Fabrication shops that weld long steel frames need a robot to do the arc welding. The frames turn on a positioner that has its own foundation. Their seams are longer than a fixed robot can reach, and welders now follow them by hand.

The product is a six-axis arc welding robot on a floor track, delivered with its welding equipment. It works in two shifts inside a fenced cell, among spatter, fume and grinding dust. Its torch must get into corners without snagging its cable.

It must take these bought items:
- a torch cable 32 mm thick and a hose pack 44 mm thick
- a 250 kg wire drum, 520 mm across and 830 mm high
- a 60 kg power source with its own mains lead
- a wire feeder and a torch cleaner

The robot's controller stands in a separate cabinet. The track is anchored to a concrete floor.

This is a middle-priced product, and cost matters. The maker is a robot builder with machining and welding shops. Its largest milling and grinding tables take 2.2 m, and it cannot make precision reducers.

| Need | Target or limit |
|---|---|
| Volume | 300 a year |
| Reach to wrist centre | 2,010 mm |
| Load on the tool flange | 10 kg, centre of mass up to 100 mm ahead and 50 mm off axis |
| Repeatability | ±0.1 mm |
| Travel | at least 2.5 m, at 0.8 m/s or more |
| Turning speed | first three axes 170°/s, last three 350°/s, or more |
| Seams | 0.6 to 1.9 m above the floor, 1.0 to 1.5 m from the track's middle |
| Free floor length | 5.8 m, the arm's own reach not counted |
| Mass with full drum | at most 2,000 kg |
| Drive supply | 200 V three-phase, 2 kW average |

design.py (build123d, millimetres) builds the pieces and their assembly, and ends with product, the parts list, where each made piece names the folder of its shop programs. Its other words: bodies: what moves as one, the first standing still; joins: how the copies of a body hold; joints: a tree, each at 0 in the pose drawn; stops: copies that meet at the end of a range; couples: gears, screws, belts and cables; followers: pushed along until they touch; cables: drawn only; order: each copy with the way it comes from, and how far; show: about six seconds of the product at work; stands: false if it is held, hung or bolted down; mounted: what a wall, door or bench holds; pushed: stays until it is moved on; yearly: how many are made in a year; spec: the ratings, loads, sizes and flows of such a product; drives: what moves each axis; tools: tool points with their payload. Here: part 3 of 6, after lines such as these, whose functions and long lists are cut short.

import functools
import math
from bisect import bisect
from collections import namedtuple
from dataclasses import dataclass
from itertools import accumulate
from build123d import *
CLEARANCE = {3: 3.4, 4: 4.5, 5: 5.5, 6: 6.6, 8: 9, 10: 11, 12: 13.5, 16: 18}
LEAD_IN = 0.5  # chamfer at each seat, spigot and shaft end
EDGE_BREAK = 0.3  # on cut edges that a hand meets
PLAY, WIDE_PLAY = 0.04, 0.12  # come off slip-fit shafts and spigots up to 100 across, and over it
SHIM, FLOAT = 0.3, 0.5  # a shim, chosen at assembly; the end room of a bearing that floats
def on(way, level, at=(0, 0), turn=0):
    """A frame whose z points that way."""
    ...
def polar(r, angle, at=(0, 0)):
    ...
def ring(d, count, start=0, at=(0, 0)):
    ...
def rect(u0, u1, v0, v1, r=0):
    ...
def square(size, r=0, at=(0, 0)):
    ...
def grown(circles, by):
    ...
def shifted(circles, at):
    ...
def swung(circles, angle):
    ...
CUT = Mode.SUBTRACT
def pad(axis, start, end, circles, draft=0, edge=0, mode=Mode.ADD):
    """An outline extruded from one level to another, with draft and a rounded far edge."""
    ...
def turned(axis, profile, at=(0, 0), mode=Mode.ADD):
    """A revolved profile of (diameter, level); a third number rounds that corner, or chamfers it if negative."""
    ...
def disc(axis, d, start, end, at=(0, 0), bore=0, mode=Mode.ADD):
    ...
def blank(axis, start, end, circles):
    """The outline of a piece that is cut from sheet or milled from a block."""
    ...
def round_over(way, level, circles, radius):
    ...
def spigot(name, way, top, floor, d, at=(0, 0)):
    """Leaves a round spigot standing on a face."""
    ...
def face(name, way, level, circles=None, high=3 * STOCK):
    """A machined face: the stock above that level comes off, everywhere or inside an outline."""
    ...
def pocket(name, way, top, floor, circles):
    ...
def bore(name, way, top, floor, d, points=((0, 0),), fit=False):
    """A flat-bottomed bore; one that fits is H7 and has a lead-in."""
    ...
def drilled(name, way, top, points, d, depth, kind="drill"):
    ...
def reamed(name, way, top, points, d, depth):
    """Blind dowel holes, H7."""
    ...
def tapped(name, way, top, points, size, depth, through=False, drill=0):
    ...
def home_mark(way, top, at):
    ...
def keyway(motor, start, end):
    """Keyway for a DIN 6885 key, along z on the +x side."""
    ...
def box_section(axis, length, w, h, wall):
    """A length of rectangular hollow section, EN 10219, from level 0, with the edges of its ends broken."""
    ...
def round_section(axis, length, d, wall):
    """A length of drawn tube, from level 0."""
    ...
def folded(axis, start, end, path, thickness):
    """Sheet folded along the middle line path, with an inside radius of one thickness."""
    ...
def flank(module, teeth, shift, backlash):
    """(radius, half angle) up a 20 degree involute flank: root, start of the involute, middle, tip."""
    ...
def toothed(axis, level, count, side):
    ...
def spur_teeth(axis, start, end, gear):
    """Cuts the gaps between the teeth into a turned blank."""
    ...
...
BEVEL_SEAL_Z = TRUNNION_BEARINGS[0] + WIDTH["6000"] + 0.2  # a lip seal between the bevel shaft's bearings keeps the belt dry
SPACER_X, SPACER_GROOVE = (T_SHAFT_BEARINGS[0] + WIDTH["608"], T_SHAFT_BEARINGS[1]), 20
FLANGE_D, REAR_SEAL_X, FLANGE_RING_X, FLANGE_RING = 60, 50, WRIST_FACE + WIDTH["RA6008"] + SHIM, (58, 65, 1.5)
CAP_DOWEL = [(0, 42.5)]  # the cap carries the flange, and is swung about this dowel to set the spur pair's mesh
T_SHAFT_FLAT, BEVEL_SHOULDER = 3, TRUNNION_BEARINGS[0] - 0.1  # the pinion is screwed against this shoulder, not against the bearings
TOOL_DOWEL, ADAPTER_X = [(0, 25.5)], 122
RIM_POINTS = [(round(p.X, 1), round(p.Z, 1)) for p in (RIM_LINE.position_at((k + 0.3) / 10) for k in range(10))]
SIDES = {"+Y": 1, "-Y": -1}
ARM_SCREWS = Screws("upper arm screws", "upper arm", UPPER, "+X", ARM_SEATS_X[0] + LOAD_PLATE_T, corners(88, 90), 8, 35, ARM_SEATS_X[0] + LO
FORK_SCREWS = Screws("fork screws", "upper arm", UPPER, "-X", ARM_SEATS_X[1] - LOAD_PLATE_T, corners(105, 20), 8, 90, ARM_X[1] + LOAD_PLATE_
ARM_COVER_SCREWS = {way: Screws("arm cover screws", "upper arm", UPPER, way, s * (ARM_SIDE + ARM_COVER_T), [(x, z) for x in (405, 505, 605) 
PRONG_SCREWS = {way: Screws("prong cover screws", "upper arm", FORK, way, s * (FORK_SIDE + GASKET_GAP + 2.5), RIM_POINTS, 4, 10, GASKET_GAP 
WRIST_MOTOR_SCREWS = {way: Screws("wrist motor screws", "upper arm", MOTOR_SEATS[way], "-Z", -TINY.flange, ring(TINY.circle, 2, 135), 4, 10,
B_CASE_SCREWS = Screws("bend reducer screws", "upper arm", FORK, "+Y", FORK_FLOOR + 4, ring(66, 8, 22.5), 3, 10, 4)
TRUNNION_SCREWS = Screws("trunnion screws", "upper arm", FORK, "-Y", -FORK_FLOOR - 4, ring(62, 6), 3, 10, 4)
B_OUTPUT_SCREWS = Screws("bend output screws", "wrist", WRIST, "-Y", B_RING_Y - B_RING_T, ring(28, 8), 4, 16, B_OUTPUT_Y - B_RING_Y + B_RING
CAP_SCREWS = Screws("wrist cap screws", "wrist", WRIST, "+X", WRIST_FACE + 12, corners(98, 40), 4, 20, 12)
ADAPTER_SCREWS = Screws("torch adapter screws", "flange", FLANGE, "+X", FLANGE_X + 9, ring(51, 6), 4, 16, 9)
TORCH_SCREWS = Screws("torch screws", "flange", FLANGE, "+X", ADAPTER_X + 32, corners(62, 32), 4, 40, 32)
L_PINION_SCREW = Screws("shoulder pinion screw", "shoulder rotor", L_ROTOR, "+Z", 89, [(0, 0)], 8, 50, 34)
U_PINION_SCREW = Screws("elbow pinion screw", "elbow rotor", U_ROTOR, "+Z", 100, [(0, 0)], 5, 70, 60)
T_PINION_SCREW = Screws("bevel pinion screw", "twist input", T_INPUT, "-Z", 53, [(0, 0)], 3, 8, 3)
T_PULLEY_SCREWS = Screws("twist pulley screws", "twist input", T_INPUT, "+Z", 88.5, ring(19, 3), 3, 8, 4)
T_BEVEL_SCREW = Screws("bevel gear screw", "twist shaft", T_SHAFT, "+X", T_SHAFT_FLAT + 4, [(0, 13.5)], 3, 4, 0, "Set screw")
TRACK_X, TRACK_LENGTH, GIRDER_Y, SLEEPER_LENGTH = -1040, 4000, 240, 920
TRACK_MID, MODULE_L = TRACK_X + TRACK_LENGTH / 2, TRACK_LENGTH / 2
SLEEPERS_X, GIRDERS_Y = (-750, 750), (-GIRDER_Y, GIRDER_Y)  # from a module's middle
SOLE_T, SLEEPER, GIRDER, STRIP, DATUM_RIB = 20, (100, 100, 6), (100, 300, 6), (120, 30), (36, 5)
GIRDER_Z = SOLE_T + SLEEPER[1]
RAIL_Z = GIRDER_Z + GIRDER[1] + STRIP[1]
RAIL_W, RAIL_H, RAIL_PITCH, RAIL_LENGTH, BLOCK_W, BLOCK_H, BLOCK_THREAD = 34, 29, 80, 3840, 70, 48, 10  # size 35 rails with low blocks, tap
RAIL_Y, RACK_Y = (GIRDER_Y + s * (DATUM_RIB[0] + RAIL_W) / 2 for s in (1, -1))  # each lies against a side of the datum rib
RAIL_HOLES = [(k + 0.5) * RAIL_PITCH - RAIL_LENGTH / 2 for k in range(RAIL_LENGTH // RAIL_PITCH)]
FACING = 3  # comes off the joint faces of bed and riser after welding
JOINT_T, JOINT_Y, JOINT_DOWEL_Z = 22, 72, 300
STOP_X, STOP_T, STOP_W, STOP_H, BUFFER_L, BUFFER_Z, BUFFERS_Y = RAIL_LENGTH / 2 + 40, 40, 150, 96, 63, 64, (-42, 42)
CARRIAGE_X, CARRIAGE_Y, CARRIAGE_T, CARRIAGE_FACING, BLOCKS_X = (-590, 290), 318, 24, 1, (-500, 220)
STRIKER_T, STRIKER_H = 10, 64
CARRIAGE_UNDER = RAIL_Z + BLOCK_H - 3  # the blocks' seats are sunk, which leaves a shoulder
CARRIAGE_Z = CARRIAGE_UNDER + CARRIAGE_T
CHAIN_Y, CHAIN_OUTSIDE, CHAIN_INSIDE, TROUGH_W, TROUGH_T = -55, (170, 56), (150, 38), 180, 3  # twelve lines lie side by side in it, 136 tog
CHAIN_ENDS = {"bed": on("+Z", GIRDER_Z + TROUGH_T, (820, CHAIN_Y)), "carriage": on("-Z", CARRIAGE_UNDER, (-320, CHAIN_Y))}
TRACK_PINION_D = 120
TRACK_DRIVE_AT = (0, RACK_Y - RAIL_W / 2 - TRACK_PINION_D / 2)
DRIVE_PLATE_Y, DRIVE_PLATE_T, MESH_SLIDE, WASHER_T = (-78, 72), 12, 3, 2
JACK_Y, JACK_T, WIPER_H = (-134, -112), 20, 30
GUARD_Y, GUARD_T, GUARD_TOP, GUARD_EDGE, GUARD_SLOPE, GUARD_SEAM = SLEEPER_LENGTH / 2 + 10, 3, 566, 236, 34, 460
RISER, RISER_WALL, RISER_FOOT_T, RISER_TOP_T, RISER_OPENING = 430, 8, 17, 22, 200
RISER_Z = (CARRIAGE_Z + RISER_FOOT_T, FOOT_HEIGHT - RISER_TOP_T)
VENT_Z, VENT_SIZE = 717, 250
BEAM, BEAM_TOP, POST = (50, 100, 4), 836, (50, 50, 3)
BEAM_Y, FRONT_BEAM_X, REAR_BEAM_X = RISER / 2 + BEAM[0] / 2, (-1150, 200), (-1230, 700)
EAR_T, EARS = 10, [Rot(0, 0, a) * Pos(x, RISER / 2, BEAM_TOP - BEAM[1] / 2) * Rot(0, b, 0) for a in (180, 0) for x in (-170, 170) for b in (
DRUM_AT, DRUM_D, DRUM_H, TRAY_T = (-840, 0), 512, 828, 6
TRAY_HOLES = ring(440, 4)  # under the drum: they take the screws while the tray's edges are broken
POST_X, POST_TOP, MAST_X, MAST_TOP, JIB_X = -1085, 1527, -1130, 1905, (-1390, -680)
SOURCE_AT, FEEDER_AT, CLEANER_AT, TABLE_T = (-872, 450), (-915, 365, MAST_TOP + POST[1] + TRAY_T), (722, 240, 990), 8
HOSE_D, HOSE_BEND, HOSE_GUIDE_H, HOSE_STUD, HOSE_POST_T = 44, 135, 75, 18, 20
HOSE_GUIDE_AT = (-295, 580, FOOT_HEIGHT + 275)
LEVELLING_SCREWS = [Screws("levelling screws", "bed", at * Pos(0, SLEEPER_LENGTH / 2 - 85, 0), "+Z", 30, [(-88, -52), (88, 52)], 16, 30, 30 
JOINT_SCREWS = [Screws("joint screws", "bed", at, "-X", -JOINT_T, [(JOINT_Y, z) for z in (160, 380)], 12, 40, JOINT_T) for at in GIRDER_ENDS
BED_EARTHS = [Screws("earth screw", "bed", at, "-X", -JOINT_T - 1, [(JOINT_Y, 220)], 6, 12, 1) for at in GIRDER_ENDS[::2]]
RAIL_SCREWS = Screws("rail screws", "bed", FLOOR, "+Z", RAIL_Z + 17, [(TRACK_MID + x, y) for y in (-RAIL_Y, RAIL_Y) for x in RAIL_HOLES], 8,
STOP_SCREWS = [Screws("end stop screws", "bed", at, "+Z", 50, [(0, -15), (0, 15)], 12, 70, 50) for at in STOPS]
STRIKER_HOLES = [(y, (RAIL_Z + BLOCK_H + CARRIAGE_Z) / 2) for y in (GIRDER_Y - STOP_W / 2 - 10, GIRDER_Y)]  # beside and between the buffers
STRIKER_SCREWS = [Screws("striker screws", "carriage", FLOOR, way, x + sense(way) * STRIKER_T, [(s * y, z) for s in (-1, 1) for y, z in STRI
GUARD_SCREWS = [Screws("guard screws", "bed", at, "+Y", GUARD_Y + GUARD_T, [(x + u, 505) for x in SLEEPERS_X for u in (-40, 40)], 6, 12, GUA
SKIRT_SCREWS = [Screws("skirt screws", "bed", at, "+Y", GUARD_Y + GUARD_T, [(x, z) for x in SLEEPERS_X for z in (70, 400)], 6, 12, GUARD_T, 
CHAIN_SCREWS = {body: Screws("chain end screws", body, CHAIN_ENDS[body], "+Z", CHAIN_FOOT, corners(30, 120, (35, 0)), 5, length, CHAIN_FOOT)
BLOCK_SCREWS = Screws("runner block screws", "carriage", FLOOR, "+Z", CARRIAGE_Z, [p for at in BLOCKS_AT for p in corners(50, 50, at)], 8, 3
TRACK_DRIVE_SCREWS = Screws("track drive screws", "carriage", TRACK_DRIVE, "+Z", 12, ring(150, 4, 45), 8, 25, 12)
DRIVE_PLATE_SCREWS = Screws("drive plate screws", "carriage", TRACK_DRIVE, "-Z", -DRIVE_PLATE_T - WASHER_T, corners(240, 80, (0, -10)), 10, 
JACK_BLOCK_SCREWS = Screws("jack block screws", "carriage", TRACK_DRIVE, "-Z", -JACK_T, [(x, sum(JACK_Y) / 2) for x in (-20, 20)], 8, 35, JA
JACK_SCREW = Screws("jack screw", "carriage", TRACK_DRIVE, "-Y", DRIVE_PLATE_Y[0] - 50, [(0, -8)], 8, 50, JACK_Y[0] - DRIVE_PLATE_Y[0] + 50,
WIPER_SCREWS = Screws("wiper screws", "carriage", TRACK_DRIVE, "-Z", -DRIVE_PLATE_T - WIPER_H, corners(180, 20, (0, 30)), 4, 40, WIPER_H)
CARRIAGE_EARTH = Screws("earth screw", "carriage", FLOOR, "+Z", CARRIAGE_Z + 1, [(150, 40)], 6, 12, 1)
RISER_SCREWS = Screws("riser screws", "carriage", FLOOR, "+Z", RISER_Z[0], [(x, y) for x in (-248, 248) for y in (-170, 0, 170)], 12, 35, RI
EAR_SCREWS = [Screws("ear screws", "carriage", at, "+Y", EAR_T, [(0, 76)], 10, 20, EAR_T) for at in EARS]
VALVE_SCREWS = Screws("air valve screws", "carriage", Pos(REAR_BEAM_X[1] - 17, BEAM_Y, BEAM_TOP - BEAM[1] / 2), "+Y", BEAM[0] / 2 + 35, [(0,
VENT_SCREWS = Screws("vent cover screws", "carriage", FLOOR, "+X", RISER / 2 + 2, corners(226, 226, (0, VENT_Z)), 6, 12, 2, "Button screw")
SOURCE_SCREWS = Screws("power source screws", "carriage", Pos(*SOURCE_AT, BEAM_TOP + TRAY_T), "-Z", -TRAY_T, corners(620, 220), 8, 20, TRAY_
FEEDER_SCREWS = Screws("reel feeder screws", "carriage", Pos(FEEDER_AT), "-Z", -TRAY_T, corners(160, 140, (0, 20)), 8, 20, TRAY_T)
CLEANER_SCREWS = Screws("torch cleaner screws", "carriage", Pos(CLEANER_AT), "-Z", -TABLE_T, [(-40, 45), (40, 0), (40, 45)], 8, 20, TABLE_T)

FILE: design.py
def make_stop_pad():
    with BuildPart() as wedge:
        blank("Y", BOSS_Y, BOSS_Y - PAD_H, STOP_PAD)
        L_PAD_SCREWS.holes()
    return wedge.part


def clamp_ring(fixing, level, inside, outside):
    """Spreads the load of a circle of screw heads over the aluminium under them"""
    with BuildPart() as washer:
        blank("Y", level, fixing.seat, [(0, 0, outside / 2)])
        pad("Y", level, fixing.seat, [(0, 0, inside / 2)], mode=CUT)
        fixing.holes()
    return washer.part


def make_elbow_clamp_ring():
    return clamp_ring(U_CARRIER_SCREWS, U_RING_Y, 40, MIDDLE.pilot - 1)


def make_bend_clamp_ring():
    return clamp_ring(B_OUTPUT_SCREWS, B_RING_Y, 19, B_SEAT_D - 1)


def make_rear_load_plate():
    half, (y, z) = LOAD_PLATE_T / 2, ARM_SCREWS.points[2]
    with BuildPart() as plate:
        blank("X", -half, half, rect(ARM_SEATS_Y[0] + 0.2, ARM_FLANGE_D, z - 7.4, ARM_FLANGE_D, 1))
        disc("X", ARM_FLANGE_D, -LOAD_PLATE_T, LOAD_PLATE_T, mode=Mode.INTERSECT)
        fillet(plate.edges(Select.NEW).filter_by(Axis.X), 1)
        drilled("screw", "+X", half, [(y, z)], CLEARANCE[ARM_SCREWS.size], LOAD_PLATE_T, "fitted drill")
    return plate.part


def make_front_load_plate():
    holes = FORK_SCREWS.points[1:3]
    with BuildPart() as plate:
        blank("X", FORK_SCREWS.seat, ARM_SEATS_X[1], shifted(rect(-10, 10, -18, 18, 2), (holes[0][0], 0)))
        drilled("screws", "-X", FORK_SCREWS.seat, holes, CLEARANCE[FORK_SCREWS.size], LOAD_PLATE_T)
    return plate.part


def make_wire_unit_plate():
    """Squeezes the harness's bush between the lower arm's cheeks, and carries the wire unit."""
    with BuildPart() as plate:
        blank("Y", CLAMP_Y, CLAMP_Y - CLAMP_T, rect(-108, 54, CLAMP_Z - 66, CLAMP_Z + 66, 10))
        CLAMP_SCREWS.holes()
        WIRE_UNIT_SCREWS.tap(through=CLAMP_T)
    return plate.part


def make_arm_cover():
    with BuildPart() as cover:
        blank("Y", ARM_SIDE, ARM_SIDE + ARM_COVER_T, ARM_COVER)
        ARM_COVER_SCREWS["+Y"].holes()
    return cover.part


def prong_cover(way):
    inner, outer = (SIDES[way] * (FORK_SIDE + GASKET_GAP + t) for t in (0, PRONG_COVER_T))
    with BuildPart() as cover:
        blank("Y", inner, outer, PRONG)
        round_over(way, outer, PRONG, 3)
        PRONG_SCREWS[way].holes(counterbore=abs(outer - PRONG_SCREWS[way].seat))
    return cover.part


def make_left_prong_cover():
    return prong_cover("+Y")


def make_right_prong_cover():
    return prong_cover("-Y")


def make_prong_gasket():
    with BuildPart() as gasket:
        blank("Y", 0, GASKET_T, PRONG)
        pad("Y", 0, GASKET_T, grown(PRONG, -FORK_RIM), mode=CUT)
        drilled("cover screws", "+Y", GASKET_T, RIM_POINTS, CLEARANCE[4], GASKET_T)
    return gasket.part


def make_wrist_motor_plate():
    with BuildPart() as plate:
        blank("Z", 0, MOTOR_PLATE_T, MOTOR_PLATE)
        pad("Z", 0, MOTOR_PLATE_T, [(0, 0, TINY.pilot / 2 + 0.15)], mode=CUT)
        for x, y in MOTOR_SLOTS:  # the plate slides to tension the belt
            pad("Z", 0, MOTOR_PLATE_T, [(x - 1.5, y, CLEARANCE[4] / 2), (x + 1.5, y, CLEARANCE[4] / 2)], mode=CUT)
        WRIST_MOTOR_SCREWS["+Y"].tap(through=MOTOR_PLATE_T)
    return plate.part


def make_roll_gear_case():
    seal = SEALS["Liner seal"]
    with BuildPart() as case:
        blank("X", R_CASE_X, BARREL_X[0] + 3, square(R_CASE, 9))
        round_over("-X", R_CASE_X, square(R_CASE, 9), 4)
        spigot("spigot", "+X", BARREL_X[0] + 3, BARREL_X[0], R_RECESS - WIDE_PLAY)
        bore("bevel room", "+X", BARREL_X[0] + 3, R_CASE_X + 10, 96)
        R_CASE_SCREWS.holes(counterbore=R_CASE_SCREWS.seat - R_CASE_X, from_joint=True)
        bore("seal seat", "-X", R_CASE_X, R_CASE_X + seal[2], seal[1], fit=True)
        bore("liner way", "-X", R_CASE_X + seal[2], R_CASE_X + 11, seal[0] + 4)
        bore("pinion port", "-Y", -R_CASE / 2, -27, R_PORT, [(R_MOTOR_X, 0)], fit=True)
        R_PLATE_SCREWS.tap()
        for port in R_PORTS:
            port.port(14)
    return case.part


def make_roll_motor_plate():
    shape = rect(R_CASE_X + 1, BARREL_X[0] - 1, -59, 59, 15)
    with BuildPart() as plate:
        blank("Y", R_PLATE_Y, 3 - R_CASE / 2, shape)
        round_over("-Y", R_PLATE_Y, shape, 3)
        spigot("spigot", "+Y", 3 - R_CASE / 2, -R_CASE / 2, R_PORT - PLAY, (R_MOTOR_X, 0))
        bore("motor pilot", "-Y", R_PLATE_Y, 4 - R_CASE / 2, SMALL.pilot, [(R_MOTOR_X, 0)], fit=True)
        R_PLATE_SCREWS.holes(counterbore=4)
        R_MOTOR_SCREWS.tap(through=R_PLATE_T)
    return plate.part


def make_wrist_cap():
    """Stands on the outer ring of the flange's bearing, clear of the wrist body, and so clamps it."""
    back, shoulder = WRIST_FACE + CAP_GAP, WRIST_FACE + WIDTH["RA6008"]
    with BuildPart() as cap:
        blank("X", back, WRIST_CAP_X, WRIST_CAP)
        round_over("+X", WRIST_CAP_X, WRIST_CAP, 5)
        bore("bearing seat", "-X", back, shoulder, SEAT["RA6008"], fit=True)
        bore("seal seat", "-X", shoulder, WRIST_CAP_X + 1, SEALS["Flange seal"][1], fit=True)
        reamed("dowel", "-X", back, CAP_DOWEL, 4, 6)
        CAP_SCREWS.holes(counterbore=WRIST_CAP_X - CAP_SCREWS.seat, from_joint=True)
        home_mark("+X", WRIST_CAP_X, (0, -39))
    return cap.part


# ---------------------------------------------------------------- turned pieces

C = -LEAD_IN  # a chamfered corner of a profile

def make_centre_gear():
    seat, low, high = S_GEAR_Z
    with BuildPart() as gear:
        turned("Z", [(68, seat), (S_INPUT_D, seat), (S_INPUT_D, seat - 3, C), (110, seat - 3, C), (110, low, 1), (tip_d(CENTRE_GEAR), low), (tip_d(CENTRE_GEAR), high), (96, high, C), (96, S_GEAR_SCREWS.seat, 1), (68, S_GEAR_SCREWS.seat)])
        spur_teeth("Z", low, high, CENTRE_GEAR)
        S_GEAR_SCREWS.holes()
    return gear.part


def make_centre_tube():
    d, seat = SEALS["Swivel seal"][0] - PLAY, TUBE_SCREWS.seat
    with BuildPart() as tube:
        turned("Z", [(TUBE_BORE, seat, -2), (90, seat, C), (90, BASE_UNDER, C), (d, BASE_UNDER), (d, TUBE_TOP, -1), (TUBE_BORE, TUBE_TOP, -1)])
        TUBE_SCREWS.holes()
    return tube.part


def make_swivel_pinion():
    start, seat = MAIN.pilot_h + 6, S_PINION_SEAT
    with BuildPart() as pinion:
        turned("Z", [(MAIN.shaft, start, C), (44, start, C), (44, 49, 1), (tip_d(SWIVEL_PINION), 49), (tip_d(SWIVEL_PINION), 67), (34, 67, C), (34, seat), (MAIN.shaft, seat)])
        spur_teeth("Z", 49, 67, SWIVEL_PINION)
        keyway(MAIN, start, seat)
    return pinion.part


def make_pinion_washer():
    with BuildPart() as washer:
        blank("Z", 0, S_WASHER_T, [(0, 0, 16)])
        drilled("screw", "+Z", S_WASHER_T, [(0, 0)], CLEARANCE[MAIN.tap], S_WASHER_T)
    return washer.part


def stem_pinion(motor, gear, hub, stem, start, end):
    """An input pinion whose hub is keyed on the motor's shaft, and whose stem reaches into the reducer."""
    first, seat, hole = motor.pilot_h + 6, motor.shaft_l + 1, CLEARANCE[motor.tap]
    with BuildPart() as pinion:
        turned("Z", [(motor.shaft, first, C), (hub, first, C), (hub, seat + 4, -1), (stem, seat + 4, 1.5), (stem, start, 1.5), (tip_d(gear), start), (tip_d(gear), end), (hole, end), (hole, seat), (motor.shaft, seat)])
        spur_teeth("Z", start, end, gear)
        drilled("run-out of the keyway", "+X", hub / 2, [(0, seat - 5)], motor.key + 1, (hub - motor.shaft) / 2 + 2)
        keyway(motor, first, seat - 4)
    return pinion.part


def make_shoulder_pinion():
    return stem_pinion(MAIN, SHOULDER_PINION, 38, 16, 74, L_PINION_SCREW.seat)


def make_elbow_pinion():
    return stem_pinion(MIDDLE, ELBOW_PINION, 32, 10, 90, U_PINION_SCREW.seat)


def make_roll_shaft():
    x0, x1, journal, liner = R_OUTPUT_X, ARM_X[0], JOURNAL["6820"], SEALS["Liner seal"][0]
    shoulder, lip, pilot = R_BEARING_X + WIDTH["6820"] + FLOAT, SEALS["Roll seal"][0], ARM_PILOTS[0] - PLAY
    with BuildPart() as shaft:
        turned("X", [(BORE, x0 + 17), (liner, x0 + 17), (liner, x0 - 3, C), (52 - PLAY, x0 - 3, C), (52 - PLAY, x0), (R_OUTPUT_D, x0, C), (R_OUTPUT_D, x0 + 8), (54, x0 + 8, 2.5), (54, 270, 2.5), (journal, 270, -1),
                     (journal, shoulder), (lip, shoulder, -1), (lip, x1 - 14), (ARM_FLANGE_D, x1 - 14, C), (ARM_FLANGE_D, x1, C), (pilot, x1), (pilot, x1 + 4, C),
                     (GUIDE_TUBE_D + 0.2, x1 + 4, -1), (GUIDE_TUBE_D + 0.2, GUIDE_TUBE_X), (BORE, GUIDE_TUBE_X, C)])
        R_OUTPUT_SCREWS.holes(from_joint=True)
        drilled("ways for the driver", "+X", x1 + 4, R_OUTPUT_SCREWS.points, 10, x1 + 4 - 270)
        drilled("wrist leads", "+X", x1 + 4, LEAD_HOLES, LEAD_HOLE_D, x1 + 4 - 267)
        ARM_SCREWS.tap(through=14)
        reamed("dowel", "+X", x1, ARM_DOWEL, 6, 8)
    return shaft.part


def make_liner():
    d = SEALS["Liner seal"][0] + 0.08  # pressed into the roll shaft
    with BuildPart() as liner:
        turned("X", [(BORE, R_CASE_X - 2, C), (d, R_CASE_X - 2, C), (d, R_OUTPUT_X + 17, C), (BORE, R_OUTPUT_X + 17, C)])
    return liner.part


def make_guide_tube():
    with BuildPart() as tube:
        round_section("X", GUIDE_TUBE_L, GUIDE_TUBE_D, (GUIDE_TUBE_D - BORE) / 2)
    return tube.part


def make_centring_ring():
    d = ARM_PILOTS[1] - PLAY
    with BuildPart() as centring:
        turned("Z", [(70, 0, C), (d, 0, C), (d, 9.8, C), (70, 9.8, C)])
    return centring.part


def make_trunnion():
    journal, nose, pilot = JOURNAL["6808"], CHEEK_Y[1] - WIDTH["6808"], TRUNNION_PILOT - PLAY
    (near, far), low, high = (SEAT["6000"], SEAT["6900"]), TRUNNION_BEARINGS[0] + WIDTH["6000"], TRUNNION_BEARINGS[1]
    _, seal, wide = SEALS["Bevel shaft seal"]
    with BuildPart() as trunnion:
        turned("Z", [(34, nose), (journal, nose, -1), (journal, CHEEK_Y[1] + FLOAT), (43, CHEEK_Y[1] + FLOAT), (43, 61), (pilot, 61, C), (pilot, FORK_FLOOR), (71, FORK_FLOOR, C), (71, FORK_FLOOR + 4, C), (32, FORK_FLOOR + 4),
                     (32, high + WIDTH["6900"], C), (far, high + WIDTH["6900"], C), (far, high), (seal - 2, high), (seal - 2, BEVEL_SEAL_Z + wide), (seal, BEVEL_SEAL_Z + wide), (seal, low, -0.3),
                     (near, low), (near, 60, C), (34, 60)])
        drilled(TRUNNION_SCREWS.name, "+Z", FORK_FLOOR + 4, TRUNNION_SCREWS.points, CLEARANCE[3], 4)
    return trunnion.part


def make_bevel_shaft():
    end, web = TRUNNION_BEARINGS[1] + WIDTH["6900"], T_PULLEY_SCREWS.joint
    with BuildPart() as shaft:
        turned("Z", [(0, 56), (6 - PLAY / 2, 56, -0.3), (6 - PLAY / 2, BEVEL_SHOULDER), (JOURNAL["6000"], BEVEL_SHOULDER, -0.3), (JOURNAL["6900"], end), (12.5, end), (12.5, web - 4),
                     (27, web - 4, C), (27, web, C), (10 - PLAY, web), (10 - PLAY, web + 3, C), (0, web + 3)])
        pocket("flat", "-Z", 56, BEVEL_SHOULDER, rect(2.5, 16, -9, 9, 3.5))
        T_PINION_SCREW.tap()
        T_PULLEY_SCREWS.tap(through=4)
    return shaft.part


def make_twist_shaft():
    small, large, shoulder, low, high = JOURNAL["608"], JOURNAL["6900"], T_SHAFT_BEARINGS[1] + WIDTH["6900"], T_GEAR_X[0] - 0.5, T_GEAR_X[1] + 0.5
    with BuildPart() as shaft:
        turned("Z", [(0, 10), (small, 10, C), (small, SPACER_X[0]), (large, SPACER_X[0], -0.3), (large, shoulder), (12, shoulder), (12, low), (tip_d(TWIST_PINION), low), (tip_d(TWIST_PINION), high), (0, high)])
        spur_teeth("Z", low, high, TWIST_PINION)
        pocket("flat", "+X", 4, T_SHAFT_FLAT, rect(-8, 8, 3, 21.5, 3.5))  # drives the bevel gear
    return shaft.part


def make_bearing_spacer():
    """Lies between the outer rings; a set screw in its groove locates the twist shaft both ways."""
    d, (low, high), mid = SEAT["608"] - PLAY, SPACER_X, sum(SPACER_X) / 2
    with BuildPart() as spacer:
        turned("Z", [(17, low), (d, low, -0.3), (d, mid - 2), (SPACER_GROOVE, mid - 2), (SPACER_GROOVE, mid + 2), (d, mid + 2), (d, high, -0.3), (17, high)])
    return spacer.part


def make_tool_flange():
    """A hollow wrist leaves no room for ISO 9409-1: the tool sits on a 60 h7 pilot, six M4 and a dowel."""
    (low, high), (groove, _, wide), tail, journal, pilot = T_GEAR_X, FLANGE_RING, SEALS["Liner seal"][0], JOURNAL["RA6008"], FLANGE_D - PLAY / 2
    with BuildPart() as flange:
        turned("X", [(BORE, REAR_SEAL_X, C), (tail, REAR_SEAL_X, C), (tail, low), (tip_d(FLANGE_GEAR), low), (tip_d(FLANGE_GEAR), high), (64, high), (64, WRIST_FACE), (journal, WRIST_FACE),
                     (journal, FLANGE_RING_X), (groove, FLANGE_RING_X), (groove, FLANGE_RING_X + wide), (pilot, FLANGE_RING_X + wide), (pilot, FLANGE_X, C), (BORE, FLANGE_X, C)])
        spur_teeth("X", low, high, FLANGE_GEAR)
        ADAPTER_SCREWS.tap()
        reamed("dowel", "+X", FLANGE_X, TOOL_DOWEL, 4, 5)
        home_mark("-Z", -FLANGE_D / 2, (WRIST_CAP_X + 3, 0))
    return flange.part


def make_torch_adapter():
    with BuildPart() as adapter:
        turned("X", [(BORE, FLANGE_X), (FLANGE_D + PLAY / 2, FLANGE_X), (FLANGE_D + PLAY / 2, FLANGE_X - 5, C), (65, FLANGE_X - 5, C), (65, ADAPTER_X - 10), (80, ADAPTER_X - 10, -1), (80, ADAPTER_X, -1), (BORE, ADAPTER_X, C)])
        ADAPTER_SCREWS.holes()
        bore("screw heads", "+X", ADAPTER_X, ADAPTER_SCREWS.seat, 7.4, ADAPTER_SCREWS.points)
        TORCH_SCREWS.tap(through=10)
        reamed("dowel", "-X", FLANGE_X, TOOL_DOWEL, 4, 6)
    return adapter.part


# ---------------------------------------------------------------- track, riser and outriggers


def hollow_section(length, size, axis="X"):
    with BuildPart() as tube:
        box_section(axis, length, *size)
    return tube.part


def make_girder():
    return hollow_section(MODULE_L - JOINT_T, GIRDER)


def make_sleeper():
    return hollow_section(SLEEPER_LENGTH, SLEEPER)


def make_sole_plate():
    with BuildPart() as plate:
        blank("Z", 0, SOLE_T, rect(-125, 125, -80, 80, 12))
        drilled("floor anchors", "+Z", SOLE_T, [(-88, 0), (88, 0)], 22, SOLE_T)
        LEVELLING_SCREWS[0].tap(through=SOLE_T)
    return plate.part


def make_sleeper_cap():
    """Closes the sleeper, and stands up to carry skirt and guard."""
    holes = [(x - SLEEPERS_X[1], z) for x, z in GUARD_SCREWS[0].points + SKIRT_SCREWS[0].points if x > 0]
    with BuildPart() as cap:
        blank("Y", SLEEPER_LENGTH / 2, GUARD_Y, rect(-55, 55, SOLE_T - 5, 520, 10))
        tapped("guard and skirt screws", "+Y", GUARD_Y, holes, 6, GUARD_Y - SLEEPER_LENGTH / 2, through=True)
    return cap.part


def make_joint_plate():
    """Two face each other, so the screws that pass one on its left go into the other on its right."""
    fixing = JOINT_SCREWS[0]
    with BuildPart() as plate:
        blank("X", -JOINT_T, FACING, rect(-JOINT_Y - 18, JOINT_Y + 18, GIRDER_Z - 8, GIRDER_Z + GIRDER[1], 8))
        face("joint face", "+X", 0)
        pad("X", -JOINT_T, 0, [(0, GIRDER_Z + GIRDER[1] / 2 + z, 25) for z in (-70, 70)], mode=CUT)  # takes the clamps while it is faced
        fixing.holes()
        tapped(fixing.name, "+X", 0, [(-y, z) for y, z in fixing.points], fixing.size, JOINT_T, through=True)
        reamed("dowels", "+X", 0, [(y, JOINT_DOWEL_Z) for y in (-JOINT_Y, JOINT_Y)], 12, 13)
        BED_EARTHS[0].tap()
    return plate.part


def make_rail_seat():
    """Milled and ground after welding, in one set-up with its mate. It ends short of the joint, so that only the faced plates meet."""
    (wide, thick), (rib, high) = STRIP, DATUM_RIB
    with BuildPart() as strip:
        blank("Z", -thick, high, rect(-MODULE_L, -1, -wide / 2, wide / 2))
        face("left seat", "+Z", 0, rect(-MODULE_L - 30, 30, rib / 2, wide))
        face("right seat", "+Z", 0, rect(-MODULE_L - 30, 30, -wide, -rib / 2))
        face("end stop seat", "+Z", 0, rect(-MODULE_L - 30, -RAIL_LENGTH / 2, -wide, wide))
        tapped("rail and rack screws", "+Z", 0, [(x, y - GIRDER_Y) for y in (RAIL_Y, RACK_Y) for x in RAIL_HOLES if x < 0], RAIL_SCREWS.size, RAIL_SCREWS.depth)
        tapped("end stop screws", "+Z", 0, [(-STOP_X, y) for _, y in STOP_SCREWS[0].points], STOP_SCREWS[0].size, thick, through=True)
    return strip.part


def make_end_stop():
    with BuildPart() as stop:
        blank("X", -STOP_T / 2, STOP_T / 2, rect(-STOP_W / 2, STOP_W / 2, 0, STOP_H, 3))
        STOP_SCREWS[0].holes(counterbore=STOP_H - STOP_SCREWS[0].seat)
        tapped("buffers", "+X", STOP_T / 2, [(y, BUFFER_Z) for y in BUFFERS_Y], 10, 23)
    return stop.part


def make_guard():
    """Roofs a rail; only the riser's way stays open."""
    y, z = GUARD_Y + GUARD_T / 2, GUARD_TOP - GUARD_T / 2
    with BuildPart() as guard:
        folded("X", 1 - MODULE_L / 2, MODULE_L / 2 - 1, [(y, GUARD_SEAM + 1), (y, z - GUARD_SLOPE), (y - GUARD_SLOPE, z), (GUARD_EDGE, z), (GUARD_EDGE, z - 16)], GUARD_T)
        cut = guard.faces().filter_by(Axis.X) + [f for f in guard.faces().filter_by(Axis.Z) if f.area < GUARD_T * MODULE_L]  # both ends, and the rims of side and lip
        chamfer(cut.edges(), EDGE_BREAK)
        GUARD_SCREWS[0].holes()
    return guard.part


def make_skirt():
    with BuildPart() as skirt:
        blank("Y", GUARD_Y, GUARD_Y + GUARD_T, rect(1 - MODULE_L / 2, MODULE_L / 2 - 1, 35, GUARD_SEAM - 1, 3))
        SKIRT_SCREWS[0].holes()
    return skirt.part


def make_chain_trough():
    z, (left, right) = GIRDER_Z + TROUGH_T / 2, (CHAIN_Y + s * TROUGH_W / 2 for s in (1, -1))
    with BuildPart() as trough:
        folded("X", 1 - MODULE_L, -1, [(right, z + 40), (right, z), (left, z), (left, z + 40)], TROUGH_T)
        tapped("chain end screws", "+Z", GIRDER_Z + TROUGH_T, CHAIN_SCREWS["bed"].about((CHAIN_ENDS["bed"].position.X - TRACK_MID, CHAIN_Y)), 5, TROUGH_T, through=True)
    return trough.part


def make_carriage_plate():
    shoulder, (x0, x1), tow = RAIL_Y - BLOCK_W / 2, CARRIAGE_X, CHAIN_SCREWS["carriage"]
    with BuildPart() as plate:
        blank("Z", CARRIAGE_UNDER, CARRIAGE_Z + CARRIAGE_FACING, rect(x0, x1, -CARRIAGE_Y, CARRIAGE_Y, 15))
        face("riser's seat", "+Z", CARRIAGE_Z)
        for window in (rect(-540, -340, -150, 150, 40), rect(-195, -100, -145, 35, 15), rect(-50, 150, -170, -30, 40), shifted(rect(-70, 96, -100, 70, 12), TRACK_DRIVE_AT)):
            pad("Z", CARRIAGE_UNDER, CARRIAGE_Z, window, mode=CUT)
        face("datum blocks' seat", "-Z", RAIL_Z + BLOCK_H, rect(x0 - 30, x1 + 30, shoulder, CARRIAGE_Y + 30))
        face("free blocks' seat", "-Z", RAIL_Z + BLOCK_H, rect(x0 - 30, x1 + 30, -CARRIAGE_Y - 30, 1 - shoulder))
        BLOCK_SCREWS.holes()
        tapped(tow.name, "-Z", CARRIAGE_UNDER, tow.about((tow.frame.position.X, CHAIN_Y)), tow.size, tow.depth)
        for fixing in (DRIVE_PLATE_SCREWS, JACK_BLOCK_SCREWS):
            tapped(fixing.name, "-Z", CARRIAGE_UNDER, fixing.about(TRACK_DRIVE_AT), fixing.size, CARRIAGE_T, through=True)
        for fixing in (CARRIAGE_EARTH, *STRIKER_SCREWS):
            fixing.tap()
        RISER_SCREWS.tap(through=CARRIAGE_T)
    return plate.part


def make_striker_plate():
    """Presses the whole faces of two buffers."""
    with BuildPart() as plate:
        blank("X", -STRIKER_T / 2, STRIKER_T / 2, shifted(rect(-STOP_W / 2 - 25, STOP_W / 2, -STRIKER_H / 2, STRIKER_H / 2, 8), (GIRDER_Y, RAIL_Z + BUFFER_Z)))
        drilled("screws", "+X", STRIKER_T / 2, STRIKER_HOLES, CLEARANCE[STRIKER_SCREWS[0].size], STRIKER_T)
    return plate.part


def make_drive_plate():
    """The jack screw slides it toward the rack to set the mesh. Drawn back from the rack, it comes out downward with drive and pinion."""
    with BuildPart() as plate:
        blank("Z", -DRIVE_PLATE_T, 0, rect(-142, 142, *DRIVE_PLATE_Y, 10))
        pad("Z", -DRIVE_PLATE_T, 0, [(0, 0, 55.1)], mode=CUT)
        for x, y in DRIVE_PLATE_SCREWS.points:
            pad("Z", -DRIVE_PLATE_T, 0, [(x, y + s * MESH_SLIDE, 6) for s in (-1, 1)], mode=CUT)
        TRACK_DRIVE_SCREWS.tap(through=DRIVE_PLATE_T)
        WIPER_SCREWS.tap(through=DRIVE_PLATE_T)
    return plate.part


def make_jack_block():
    with BuildPart() as block:
        blank("Z", -JACK_T, 0, rect(-32, 32, *JACK_Y, 3))
        JACK_BLOCK_SCREWS.holes()
        JACK_SCREW.tap(through=JACK_Y[1] - JACK_Y[0])
    return block.part


def make_pinion_guard():
    half = TRACK_PINION_D / 2 + 8
    with BuildPart() as guard:
        folded("Z", -60, -DRIVE_PLATE_T, [(-half, half - 22), (-half, -half), (half, -half), (half, half - 22)], GUARD_T)
    return guard.part


def make_riser_foot():
    with BuildPart() as plate:
        blank("Z", CARRIAGE_Z - FACING, RISER_Z[0], rect(-272, 272, -232, 232, 10))
        face("sole", "-Z", CARRIAGE_Z)
        pad("Z", CARRIAGE_Z, RISER_Z[0], square(400, 20), mode=CUT)
        RISER_SCREWS.holes()
    return plate.part


def make_riser_top():
    with BuildPart() as plate:
        blank("Z", -RISER_TOP_T, FACING, square(470, 6))
        face("robot's seat", "+Z", 0)
        pad("Z", -RISER_TOP_T, 0, [(0, 0, RISER_OPENING / 2)], mode=CUT)
        FOOT_SCREWS.tap(through=RISER_TOP_T)
        reamed("foot dowels", "+Z", 0, FOOT_DOWELS, 12, 12)
    return plate.part


def riser_wall(width):
    blank("X", RISER / 2 - RISER_WALL, RISER / 2, rect(-width / 2, width / 2, *RISER_Z))


def ear_holes():
    places = [(s.frame * on(s.way, s.joint, s.points[0])).position for s in EAR_SCREWS[:4]]
    tapped(EAR_SCREWS[0].name, "+X", RISER / 2, [(round(p.X), round(p.Z)) for p in places], EAR_SCREWS[0].size, RISER_WALL, through=True)


def make_riser_side():
    with BuildPart() as wall:
        riser_wall(RISER)
        ear_holes()
    return wall.part


CABLE_PORT, SOURCE_PORT = (125, 610), (0, 740)


def port_slot(at=(0, 0)):
    return [(at[0] + y, at[1], 25) for y in (-40, 40)]


def make_riser_back():
    with BuildPart() as wall:
        riser_wall(RISER)
        pad("X", 0, RISER, port_slot(CABLE_PORT), mode=CUT)
        ear_holes()
    return wall.part


def make_riser_end():
    with BuildPart() as wall:
        riser_wall(RISER - 2 * RISER_WALL)
        pad("X", 0, RISER, port_slot(SOURCE_PORT), mode=CUT)
    return wall.part


def make_riser_hatch_wall():
    with BuildPart() as wall:
        riser_wall(RISER - 2 * RISER_WALL)
        pad("X", 0, RISER, square(VENT_SIZE - 40, 20, (0, VENT_Z)), mode=CUT)
        VENT_SCREWS.tap(through=RISER_WALL)
    return wall.part


def make_vent_cover():
    with BuildPart() as cover:
        blank("X", RISER / 2, VENT_SCREWS.seat, square(VENT_SIZE, 6, (0, VENT_Z)))
        with BuildSketch(Plane(on("+X", RISER / 2, (0, VENT_Z)))):
            with GridLocations(68, 12, 3, 14):
                SlotOverall(62, 6)
        extrude(amount=VENT_SCREWS.grip, mode=CUT)
        VENT_SCREWS.holes()
    return cover.part


def make_front_beam():
    return hollow_section(FRONT_BEAM_X[1] - FRONT_BEAM_X[0], BEAM)


def make_rear_beam():
    with BuildPart() as beam:
        box_section("X", REAR_BEAM_X[1] - REAR_BEAM_X[0], *BEAM)
        drilled("spare holes", "-Y", -BEAM[0] / 2, [(x - REAR_BEAM_X[0], 0) for x in (350, 550)], 18, BEAM[2])
        VALVE_SCREWS.tap((VALVE_SCREWS.frame.position.X - REAR_BEAM_X[0], 0), through=BEAM[2])
    return beam.part


def make_beam_ear():
    """Screwed to the riser, the ears set a beam level for welding."""
    with BuildPart() as ear:
        blank("Y", 0, EAR_T, [(-25, BEAM[1] / 2, 0), (25, BEAM[1] / 2, 0), (17, 86, 8), (-17, 86, 8)])
        EAR_SCREWS[0].holes()
    return ear.part


def make_cross_beam():
    return hollow_section(RISER, POST)


def make_post():
    return hollow_section(POST_TOP - BEAM_TOP, POST, "Z")


def make_mast():
    return hollow_section(MAST_TOP - BEAM_TOP, POST, "Z")


def make_hose_post():
    (_, y, top), side, foot = HOSE_GUIDE_AT, BEAM_Y + BEAM[0] / 2, BEAM_TOP - BEAM[1]
    with BuildPart() as post:
        blank("X", -HOSE_POST_T / 2, HOSE_POST_T / 2, [(side, foot, 0), (side + 30, foot + 10, 10), (y - 20, top - 70, 40), (y + 20, top, 0), (y - 20, top, 0), (y - 60, top - 30, -40), (side, BEAM_TOP, 0)])
        chamfer(post.faces().filter_by(Axis.X).edges(), EDGE_BREAK)
        tapped("saddle", "+Z", top, [(0, y)], 12, HOSE_STUD + 4)
    return post.part


def make_jib():
    return hollow_section(JIB_X[1] - JIB_X[0], POST)


def make_drum_tray():
    with BuildPart() as tray:
        blank("Z", -TRAY_T, 0, [(0, 0, DRUM_D / 2 + 14)])
        drilled("holding screws", "+Z", 0, TRAY_HOLES, CLEARANCE[6], TRAY_T)
    return tray.part


def make_drum_lug():  # four keep the drum from sliding as the carriage brakes
    with BuildPart() as lug:
        blank("X", DRUM_D / 2 + 7.5, DRUM_D / 2 + 7.5 + TRAY_T, rect(-15, 15, 0, 16))
    return lug.part


def make_source_tray():
    with BuildPart() as tray:
        blank("Z", -TRAY_T, 0, rect(-355, 355, -155, 245, 10))
        SOURCE_SCREWS.holes()
    return tray.part


def make_feeder_shelf():
    with BuildPart() as shelf:
        blank("Z", -TRAY_T, 0, rect(-130, 130, -140, 150, 10))
        FEEDER_SCREWS.holes()
    return shelf.part


def make_cleaner_bracket():
    top = CLEANER_AT[2] - TABLE_T
    with BuildPart() as bracket:
        blank("Y", -TABLE_T / 2, TABLE_T / 2, [(580, BEAM_TOP, 0), (695, BEAM_TOP, 0), (685, 930, 40), (725, top, 0), (662, top, 0), (632, 950, -30)])
        drilled("hose holes", "-Y", -TABLE_T / 2, [(625, 858), (675, 892)], 14, TABLE_T)
    return bracket.part


def make_cleaner_table():
    with BuildPart() as table:
        blank("Z", -TABLE_T, 0, rect(-78, 85, -40, 62, 8))
        CLEANER_SCREWS.holes()
    return table.part


# ---------------------------------------------------------------- bought: motors, reducers, gears, bearings, seals


def motor_body(m):
    return RegularPolygon(m.frame * 0.48, 8, major_radius=False, rotation=22.5, mode=Mode.PRIVATE)


def outlet_widths(m):
    return [PLUGS[d][0] for d in m.plugs] or [10, 10]


def sockets(m):
    """Mouths of the power and encoder sockets, or of the leads."""
    r, (stator, brake, _) = m.frame * 0.48, m.ends
    across = [wide / 2 + 1.5 for wide in outlet_widths(m)]
    if m in (MAIN, TINY):
        return [on("+Z", -stator - 4, (r + across[0], s * a)) for s, a in zip((1, -1), across)]
    return [on("+X", r + 9, (s * a, -(stator + brake) / 2)) for s, a in zip((1, -1), across)]


def motor_stator(m):
    shape = motor_body(m)
    with BuildPart() as stator:
        pad("Z", 0, -m.flange, square(m.frame, m.frame / 8))
        extrude(shape, -m.ends[0])
        for angle in range(0, 360, 90) if m in (MAIN, MIDDLE) else ():  # cooling ribs
            for v in (-12, 0, 12):
                pad("Z", -m.flange - 6, 6 - m.ends[0], swung(rect(m.frame * 0.48 - 2.5, m.frame, v - 3, v + 3), angle), mode=CUT)
        disc("Z", m.pilot - PLAY, 0, m.pilot_h)
        disc("Z", m.frame / 2 + 1, -m.flange, -m.ends[0], mode=CUT)
        disc("Z", 1.25 * m.shaft + 0.1, -m.flange, m.pilot_h, mode=CUT)
        drilled("screws", "+Z", 0, ring(m.circle, 4, 45), CLEARANCE[m.screw], m.flange)
    return stator.part


def motor_rotor(m):
    stator, brake, end = m.ends
    shoulder, neck = m.pilot_h + (6 if m.key else 3.5), 1.25 * m.shaft
    with BuildPart() as rotor:
        turned("Z", [(0, m.shaft_l), (m.shaft - PLAY / 2, m.shaft_l, C), (m.shaft - PLAY / 2, shoulder), (neck, shoulder), (neck, -m.flange - 0.2), (m.frame / 2, -m.flange - 0.2), (m.frame / 2, 0.2 - stator),
                     (m.shaft, 0.2 - stator), (m.shaft, 8 - end), (0, 8 - end)])
        disc("Z", 0.7 * m.frame, -stator - 8, -stator - 12)  # brake disc
        disc("Z", 0.5 * m.frame, -brake - 6, -brake - 8)  # code disc
        if m.key:
            pad("X", 0, m.key_top, [(0, z, m.key / 2 - PLAY / 2) for z in (shoulder + 2 + m.key / 2, m.shaft_l - 4 - m.key / 2)])
            tapped("shaft end", "+Z", m.shaft_l, [(0, 0)], m.tap, 2.5 * m.tap)
        else:
            pad("Z", shoulder, m.shaft_l, rect(m.key_top, m.shaft, -m.shaft, m.shaft), mode=CUT)
    return rotor.part


def motor_brake(m):
    stator, brake, _ = m.ends
    shape, r, wide = Pos(0, 0, -stator) * motor_body(m), m.frame * 0.48, [w + 1 for w in outlet_widths(m)]
    with BuildPart() as case:
        extrude(shape, stator - brake)
        pad("Z", -stator - 4, 1 - brake, rect(0.7 * r, r + (wide[0] + 2 if m in (MAIN, TINY) else 9), -wide[1], wide[0], 3))
        disc("Z", m.shaft + 0.1, -stator, -brake, mode=CUT)
        disc("Z", 0.7 * m.frame + 1, -stator - 7.7, -stator - 12.3, mode=CUT)
        for at, d in zip(sockets(m), m.plugs):
            with Locations(at):
                Cylinder(d / 2, 16, mode=CUT)
    return case.part


def motor_encoder(m):
    _, brake, end = m.ends
    with BuildPart() as cap:
        turned("Z", [(0.6 * m.frame, -brake), (0.8 * m.frame, -brake), (0.76 * m.frame, -end, m.frame / 16), (0, -end), (0, 5 - end), (0.6 * m.frame, 5 - end)])
    return cap.part


def plug(d):
    across, length = PLUGS[d]
    with BuildPart() as body:
        turned("Z", [(0, -6), (d, -6), (d, 0), (across, 0), (across, 0.45 * length, C), (0.85 * across, 0.45 * length), (0.85 * across, 0.8 * length), (0.6 * across, length), (0, length)])
    return body.part


def revolved(axis, profile, clear=(), threaded=(), cranks=None):
    """A round part of a bought unit, with the holes for the screws that pass it or go into it."""
    with BuildPart() as part:
        turned(axis, profile)
        for screws in clear:
            screws.holes()
        for screws in threaded:
            drilled(screws.name, screws.way, screws.joint, screws.points, screws.size, screws.depth)
        if cranks:
            radius, d, start, end = cranks
            drilled("crank bearings", "+Y", start, [polar(radius, a) for a in CRANK_ANGLES], d + 0.1, start - end)
    return part.part


def o_ring_groove(d, level):
    return [(d - WIDE_PLAY, level - 2), (d - 4.8, level - 2), (d - 4.8, level + 2), (d - WIDE_PLAY, level + 2)]


def swivel_reducer_case():
    d, inside = S_SPIGOT - WIDE_PLAY, S_CARRIER_D + 0.2
    return revolved("Z", [(inside, 108), (d, 108), (d, S_CASE_SCREWS.seat), (S_FLANGE_D, S_CASE_SCREWS.seat), (S_FLANGE_D, HEAD_UNDER), (d, HEAD_UNDER), *o_ring_groove(S_SPIGOT, 172), (d, 180, C), (inside, 180),
                          (inside, 155.9), (150.2, 155.9), (150.2, 128.1), (inside, 128.1)], [S_CASE_SCREWS])

def swivel_reducer_carrier():
    d = S_CARRIER_D - WIDE_PLAY
    with BuildPart() as carrier:
        add(revolved("Z", [(66, S_CARRIER_Z), (d, S_CARRIER_Z, C), (d, 128), (150, 128), (150, 156), (d, 156), (d, 178), (92.1, 178), (92.1, 170.1), (104.1, 170.1), (104.1, 159.9), (92.1, 159.9), (92.1, 112), (66, 112)], (), [S_CARRIER_SCREWS]))
        drilled("grease way", "-Z", S_CARRIER_Z, S_DRAIN.points, 8, 178 - S_CARRIER_Z)
    return carrier.part


def swivel_reducer_input():
    d = S_INPUT_D - PLAY
    return revolved("Z", [(68, 112.1), (d, 112.1), (d, 160), (104, 160), (104, 170), (d, 170), (d, S_GEAR_Z[0], C), (68, S_GEAR_Z[0])], (), [S_GEAR_SCREWS])


def shoulder_reducer_case():
    d, inside = L_SPIGOT - WIDE_PLAY, L_OUTPUT_D + 0.2
    return revolved("Y", [(inside, -112), (d, -112), (d, L_CASE_SCREWS.seat), (L_FLANGE_D, L_CASE_SCREWS.seat), (L_FLANGE_D, L_SEAT_Y), (d, L_SEAT_Y), *o_ring_groove(L_SPIGOT, -46), (d, -40, C), (inside, -40),
                          (inside, -76.1), (136.2, -76.1), (136.2, -97.9), (inside, -97.9)], [L_CASE_SCREWS])


def shoulder_reducer_carrier():
    d = L_OUTPUT_D - WIDE_PLAY
    return revolved("Y", [(24, L_OUTPUT_Y), (d, L_OUTPUT_Y, C), (d, -98), (136, -98), (136, -76), (d, -76), (d, -60), (24, -60)], (), [HUB_SCREWS], (centres(SHOULDER_PINION, SHOULDER_CRANK), 20, -60, -112.1))


def elbow_reducer_case():
    d, inside = U_SPIGOT - WIDE_PLAY, U_OUTPUT_D + 0.2
    return revolved("Y", [(inside, -96), (d, -96, C), *o_ring_groove(U_SPIGOT, -80), (d, TOP_HUB_Y[1]), (U_FLANGE_D, TOP_HUB_Y[1]), (U_FLANGE_D, U_CASE_SCREWS.seat), (d, U_CASE_SCREWS.seat), (d, -36), (inside, -36),
                          (inside, -52.1), (94.2, -52.1), (94.2, -71.9), (inside, -71.9)], [U_CASE_SCREWS])


def elbow_reducer_carrier():
    d = U_OUTPUT_D - WIDE_PLAY
    with BuildPart() as carrier:
        add(revolved("Y", [(18, -85), (d, -85), (d, -72), (94, -72), (94, -52), (d, -52), (d, U_OUTPUT_Y, C), (35, U_OUTPUT_Y), (35, -44), (18, -44)], (), [U_CARRIER_SCREWS], (centres(ELBOW_PINION, ELBOW_CRANK), 14, -47.9, -85)))
        reamed("dowel", "+Y", U_OUTPUT_Y, U_DOWEL, 6, 8)
    return carrier.part


def crank(gear, width, d, start, end):
    sketch = toothed("Z", 0, gear.teeth, flank(*gear))
    with BuildPart() as shaft:
        extrude(sketch, width, dir=(0, 0, 1))
        disc("Z", d, start, end)
    return shaft.part


def roll_reducer_case():
    d, inside = R_SPIGOT - PLAY, R_OUTPUT_D + 0.2
    return revolved("X", [(66.2, R_REDUCER_SCREWS.seat), (118, R_REDUCER_SCREWS.seat), (118, R_SEAT_X), (d, R_SEAT_X), (d, 186, C), (inside, 186), (inside, 182.1), (92.2, 182.1), (92.2, 173.9), (inside, 173.9),
                          (inside, 160), (66.2, 160)], [R_REDUCER_SCREWS])


def roll_flexspline():
    d = R_OUTPUT_D
    return revolved("X", [(66.2, 160.2), (d, 160.2), (d, 174), (92, 174), (92, 182), (d, 182), (d, R_OUTPUT_X), (52, R_OUTPUT_X, C), (52, 186), (48, 186), (48, 178), (66.2, 178), (66.2, 172.1), (80.2, 172.1), (80.2, 162.9), (66.2, 162.9)], (), [R_OUTPUT_SCREWS])


def roll_wave_generator():
    return revolved("X", [(48, R_INPUT_X), (66, R_INPUT_X, C), (66, 163), (80, 163), (80, 172), (66, 172), (66, 177.8), (48, 177.8)], (), [R_BEVEL_SCREWS])


def bend_reducer_case():
    d, inside = B_SPIGOT - PLAY, B_OUTPUT_D + 0.2
    return revolved("Y", [(inside, 38), (d, 38, C), (d, FORK_FLOOR), (74, FORK_FLOOR), (74, B_CASE_SCREWS.seat), (10.1, B_CASE_SCREWS.seat), (10.1, 66), (inside, 66), (inside, 48.1), (50.2, 48.1), (50.2, 41.9), (inside, 41.9)], [B_CASE_SCREWS])


def bend_flexspline():
    d = B_OUTPUT_D - PLAY
    return revolved("Y", [(0, B_OUTPUT_Y), (d, B_OUTPUT_Y, C), (d, 42), (50, 42), (50, 48), (d, 48), (d, 65.8), (42, 65.8), (42, 47), (0, 47)], (), [B_OUTPUT_SCREWS])


def bend_wave_generator():
    with BuildPart() as shaft:
        turned("Z", [(0, -20.9), (10, -20.9), (10, -11), (41.9, -11), (41.9, -2.1), (10, -2.1), (10, 6), (TINY.shaft - PLAY / 2, 6), (TINY.shaft - PLAY / 2, TINY.shaft_l, C), (0, TINY.shaft_l)])
        pad("Z", 6, TINY.shaft_l, rect(TINY.key_top, 8, -8, 8), mode=CUT)
    return shaft.part


def roll_bevel_gear():
    with BuildPart() as gear:
        bevel_teeth(ROLL_BEVEL, ROLL_PINION, 10, R_BEVEL_SCREWS.seat - R_MOTOR_X, R_INPUT_X - R_MOTOR_X + 3)
        disc("Z", 48, 0, 50, mode=CUT)
        disc("Z", 66 + PLAY, R_INPUT_X - R_MOTOR_X, 50, mode=CUT)
        drilled("screws", "+Z", 50, R_BEVEL_SCREWS.points, CLEARANCE[3], 20)
    return gear.part


def roll_bevel_pinion():
    with BuildPart() as gear:
        bevel_teeth(ROLL_PINION, ROLL_BEVEL, 10, 36, 46)
        disc("Z", 32, 46, 62)
        turned("Z", [(0, 30), (CLEARANCE[SMALL.tap], 30), (CLEARANCE[SMALL.tap], 42 - SHIM), (SMALL.shaft, 42 - SHIM), (SMALL.shaft, 63), (0, 63)], mode=CUT)
        keyway(SMALL, 43, 63)
    return gear.part


def twist_bevel_gear():
    with BuildPart() as gear:
        bevel_teeth(TWIST_BEVEL, TWIST_BEVEL_PINION, 5.5, 7, 10)
        turned("Z", [(0, 10), (15, 10), (15, 17), (10.5, 17), (10.5, T_SHAFT_BEARINGS[0] - SHIM), (0, T_SHAFT_BEARINGS[0] - SHIM)])
        disc("Z", 8, 0, 30, mode=CUT)
        pad("Z", 7, 21, rect(T_SHAFT_FLAT + PLAY / 2, 4.2, -3, 3))  # flat of the D bore
        drilled("set screw", "+X", 8, T_BEVEL_SCREW.points, 3, 6)
    return gear.part


def twist_bevel_pinion():
    with BuildPart() as gear:
        bevel_teeth(TWIST_BEVEL_PINION, TWIST_BEVEL, 5.5, 11, 18)
        disc("Z", 12, 18, BEVEL_SHOULDER - SHIM + T_SHAFT_AT[0])
        disc("Z", CLEARANCE[3], 0, 20, mode=CUT)
        with BuildSketch(Plane.XY.offset(13.5)):
            Circle(3)
            split(bisect_by=Plane.YZ.offset(2.52), keep=Keep.BOTTOM)
        extrude(amount=7, mode=CUT)
    return gear.part


def pulley_d(teeth):
    return teeth * BELT_PITCH / math.pi - 2 * PITCH_LINE


def pulley_rim(teeth, start, end):
    """HTD 3M: the grooves are 1.25 deep and flare toward the tips."""
    side = [(pulley_d(teeth) / 2 - deep, half / BELT_PITCH * 360 / teeth) for deep, half in ((1.25, 1.15), (0.95, 0.75), (0.45, 0.55), (0, 0.3))]
    extrude(toothed("Z", start, teeth, side), end - start, dir=(0, 0, 1))


def small_pulley(teeth, hub, flange=0):
    """A motor pulley's hub guides the belt from inside, a driven pulley's flange from outside."""
    with BuildPart() as pulley:
        pulley_rim(teeth, 6, 16)
        disc("Z", hub, 0, 6)
        if flange:
            disc("Z", flange, 16, 18)
        disc("Z", TINY.shaft, 0, 18, mode=CUT)
        drilled("set screw", "+X", hub / 2, [(0, 3)], 3, hub / 2 - 3)
    return pulley.part


def twist_pulley():
    web = T_PULLEY_SCREWS
    with BuildPart() as pulley:
        pulley_rim(TWIST_PULLEYS[1], 80, 90)
        disc("Z", 72, 90, 91.5)
        turned("Z", [(0, 80), (58, 80), (58, web.joint), (10, web.joint), (10, web.seat), (58, web.seat), (58, 91.5), (0, 91.5)], mode=CUT)
        web.holes()
    return pulley.part


def belt(motor_at, motor_teeth, teeth, side):
    wheels = [(*motor_at, pulley_d(motor_teeth) / 2), (0, 0, pulley_d(teeth) / 2)]
    with BuildPart() as loop:
        pad("Y", side * BELT_Y[0], side * BELT_Y[1], grown(wheels, BELT_T))
        pad("Y", side * BELT_Y[0], side * BELT_Y[1], wheels, mode=CUT)
    return loop.part


def bearing_ring(name, outer):
    inside, outside, width = BEARINGS[name]
    race = inside + (0.36 if outer else 0.33) * (outside - inside)
    fitted, half = (outside, width / 4 + 0.05) if outer else (inside, width / 4)
    balls = [(race, width / 2 - half), (race + 3, width / 2 - half), (race + 3, width / 2 + half), (race, width / 2 + half)] * (name in FLOATING)  # they keep a floating inner ring
    return revolved("Z", [(fitted, 0, -0.3), (race, 0, -0.3), *balls, (race, width, -0.3), (fitted, width, -0.3)])


def retaining_ring(inside, outside, width):
    return revolved("Z", [(inside, 0), (outside, 0), (outside, width), (inside, width)])


def plain_washer():
    """ISO 7089 M10."""
    return revolved("Z", [(10.5, 0), (20, 0), (20, WASHER_T), (10.5, WASHER_T)])


def shim(inside, outside):
    return revolved("Z", [(inside + 0.1, 0), (outside - 0.1, 0), (outside - 0.1, SHIM), (inside + 0.1, SHIM)])


def lip_seal(name):
    inside, outside, width = SEALS[name]
    t = 1 if width > 4 else 0.5  # scales the lip's thickness
    return revolved("Z", [(inside, 0), (inside + 3 * t, 0), (inside + 5 * t, width - 2 * t), (outside - 3 * t, width - 2 * t), (outside - 3 * t, 0), (outside + 0.2, 0), (outside + 0.2, width), (inside + 2 * t, width), (inside, 2 * t)])


def o_ring(d):
    with BuildPart() as cord:
        Torus(d / 2 - 0.9, 1.5)
    return cord.part


def sealing_cap():
    return revolved("Z", [(0, 0), (END_CAP_D + 0.2, 0, C), (END_CAP_D + 0.2, END_CAP_T), (END_CAP_D - 4, END_CAP_T), (END_CAP_D - 4, 1.5), (0, 1.5)])


def stop_cap():
    high = U_BOSS_Y[0] - 3 - U_STOP_Y
    return revolved("Z", [(U_STOP_D[0], -high), (U_CAP_D, -high), (U_CAP_D, U_CAP_T, 4), (CLEARANCE[6], U_CAP_T), (CLEARANCE[6], 0), (U_STOP_D[1], 0)])


def blanking_plug():
    return revolved("Z", [(0, -5), (SIDE_PLUG_D + 0.3, -5, C), (SIDE_PLUG_D + 0.3, 0), (20, 0), (20, 4, 1.5), (0, 4)])
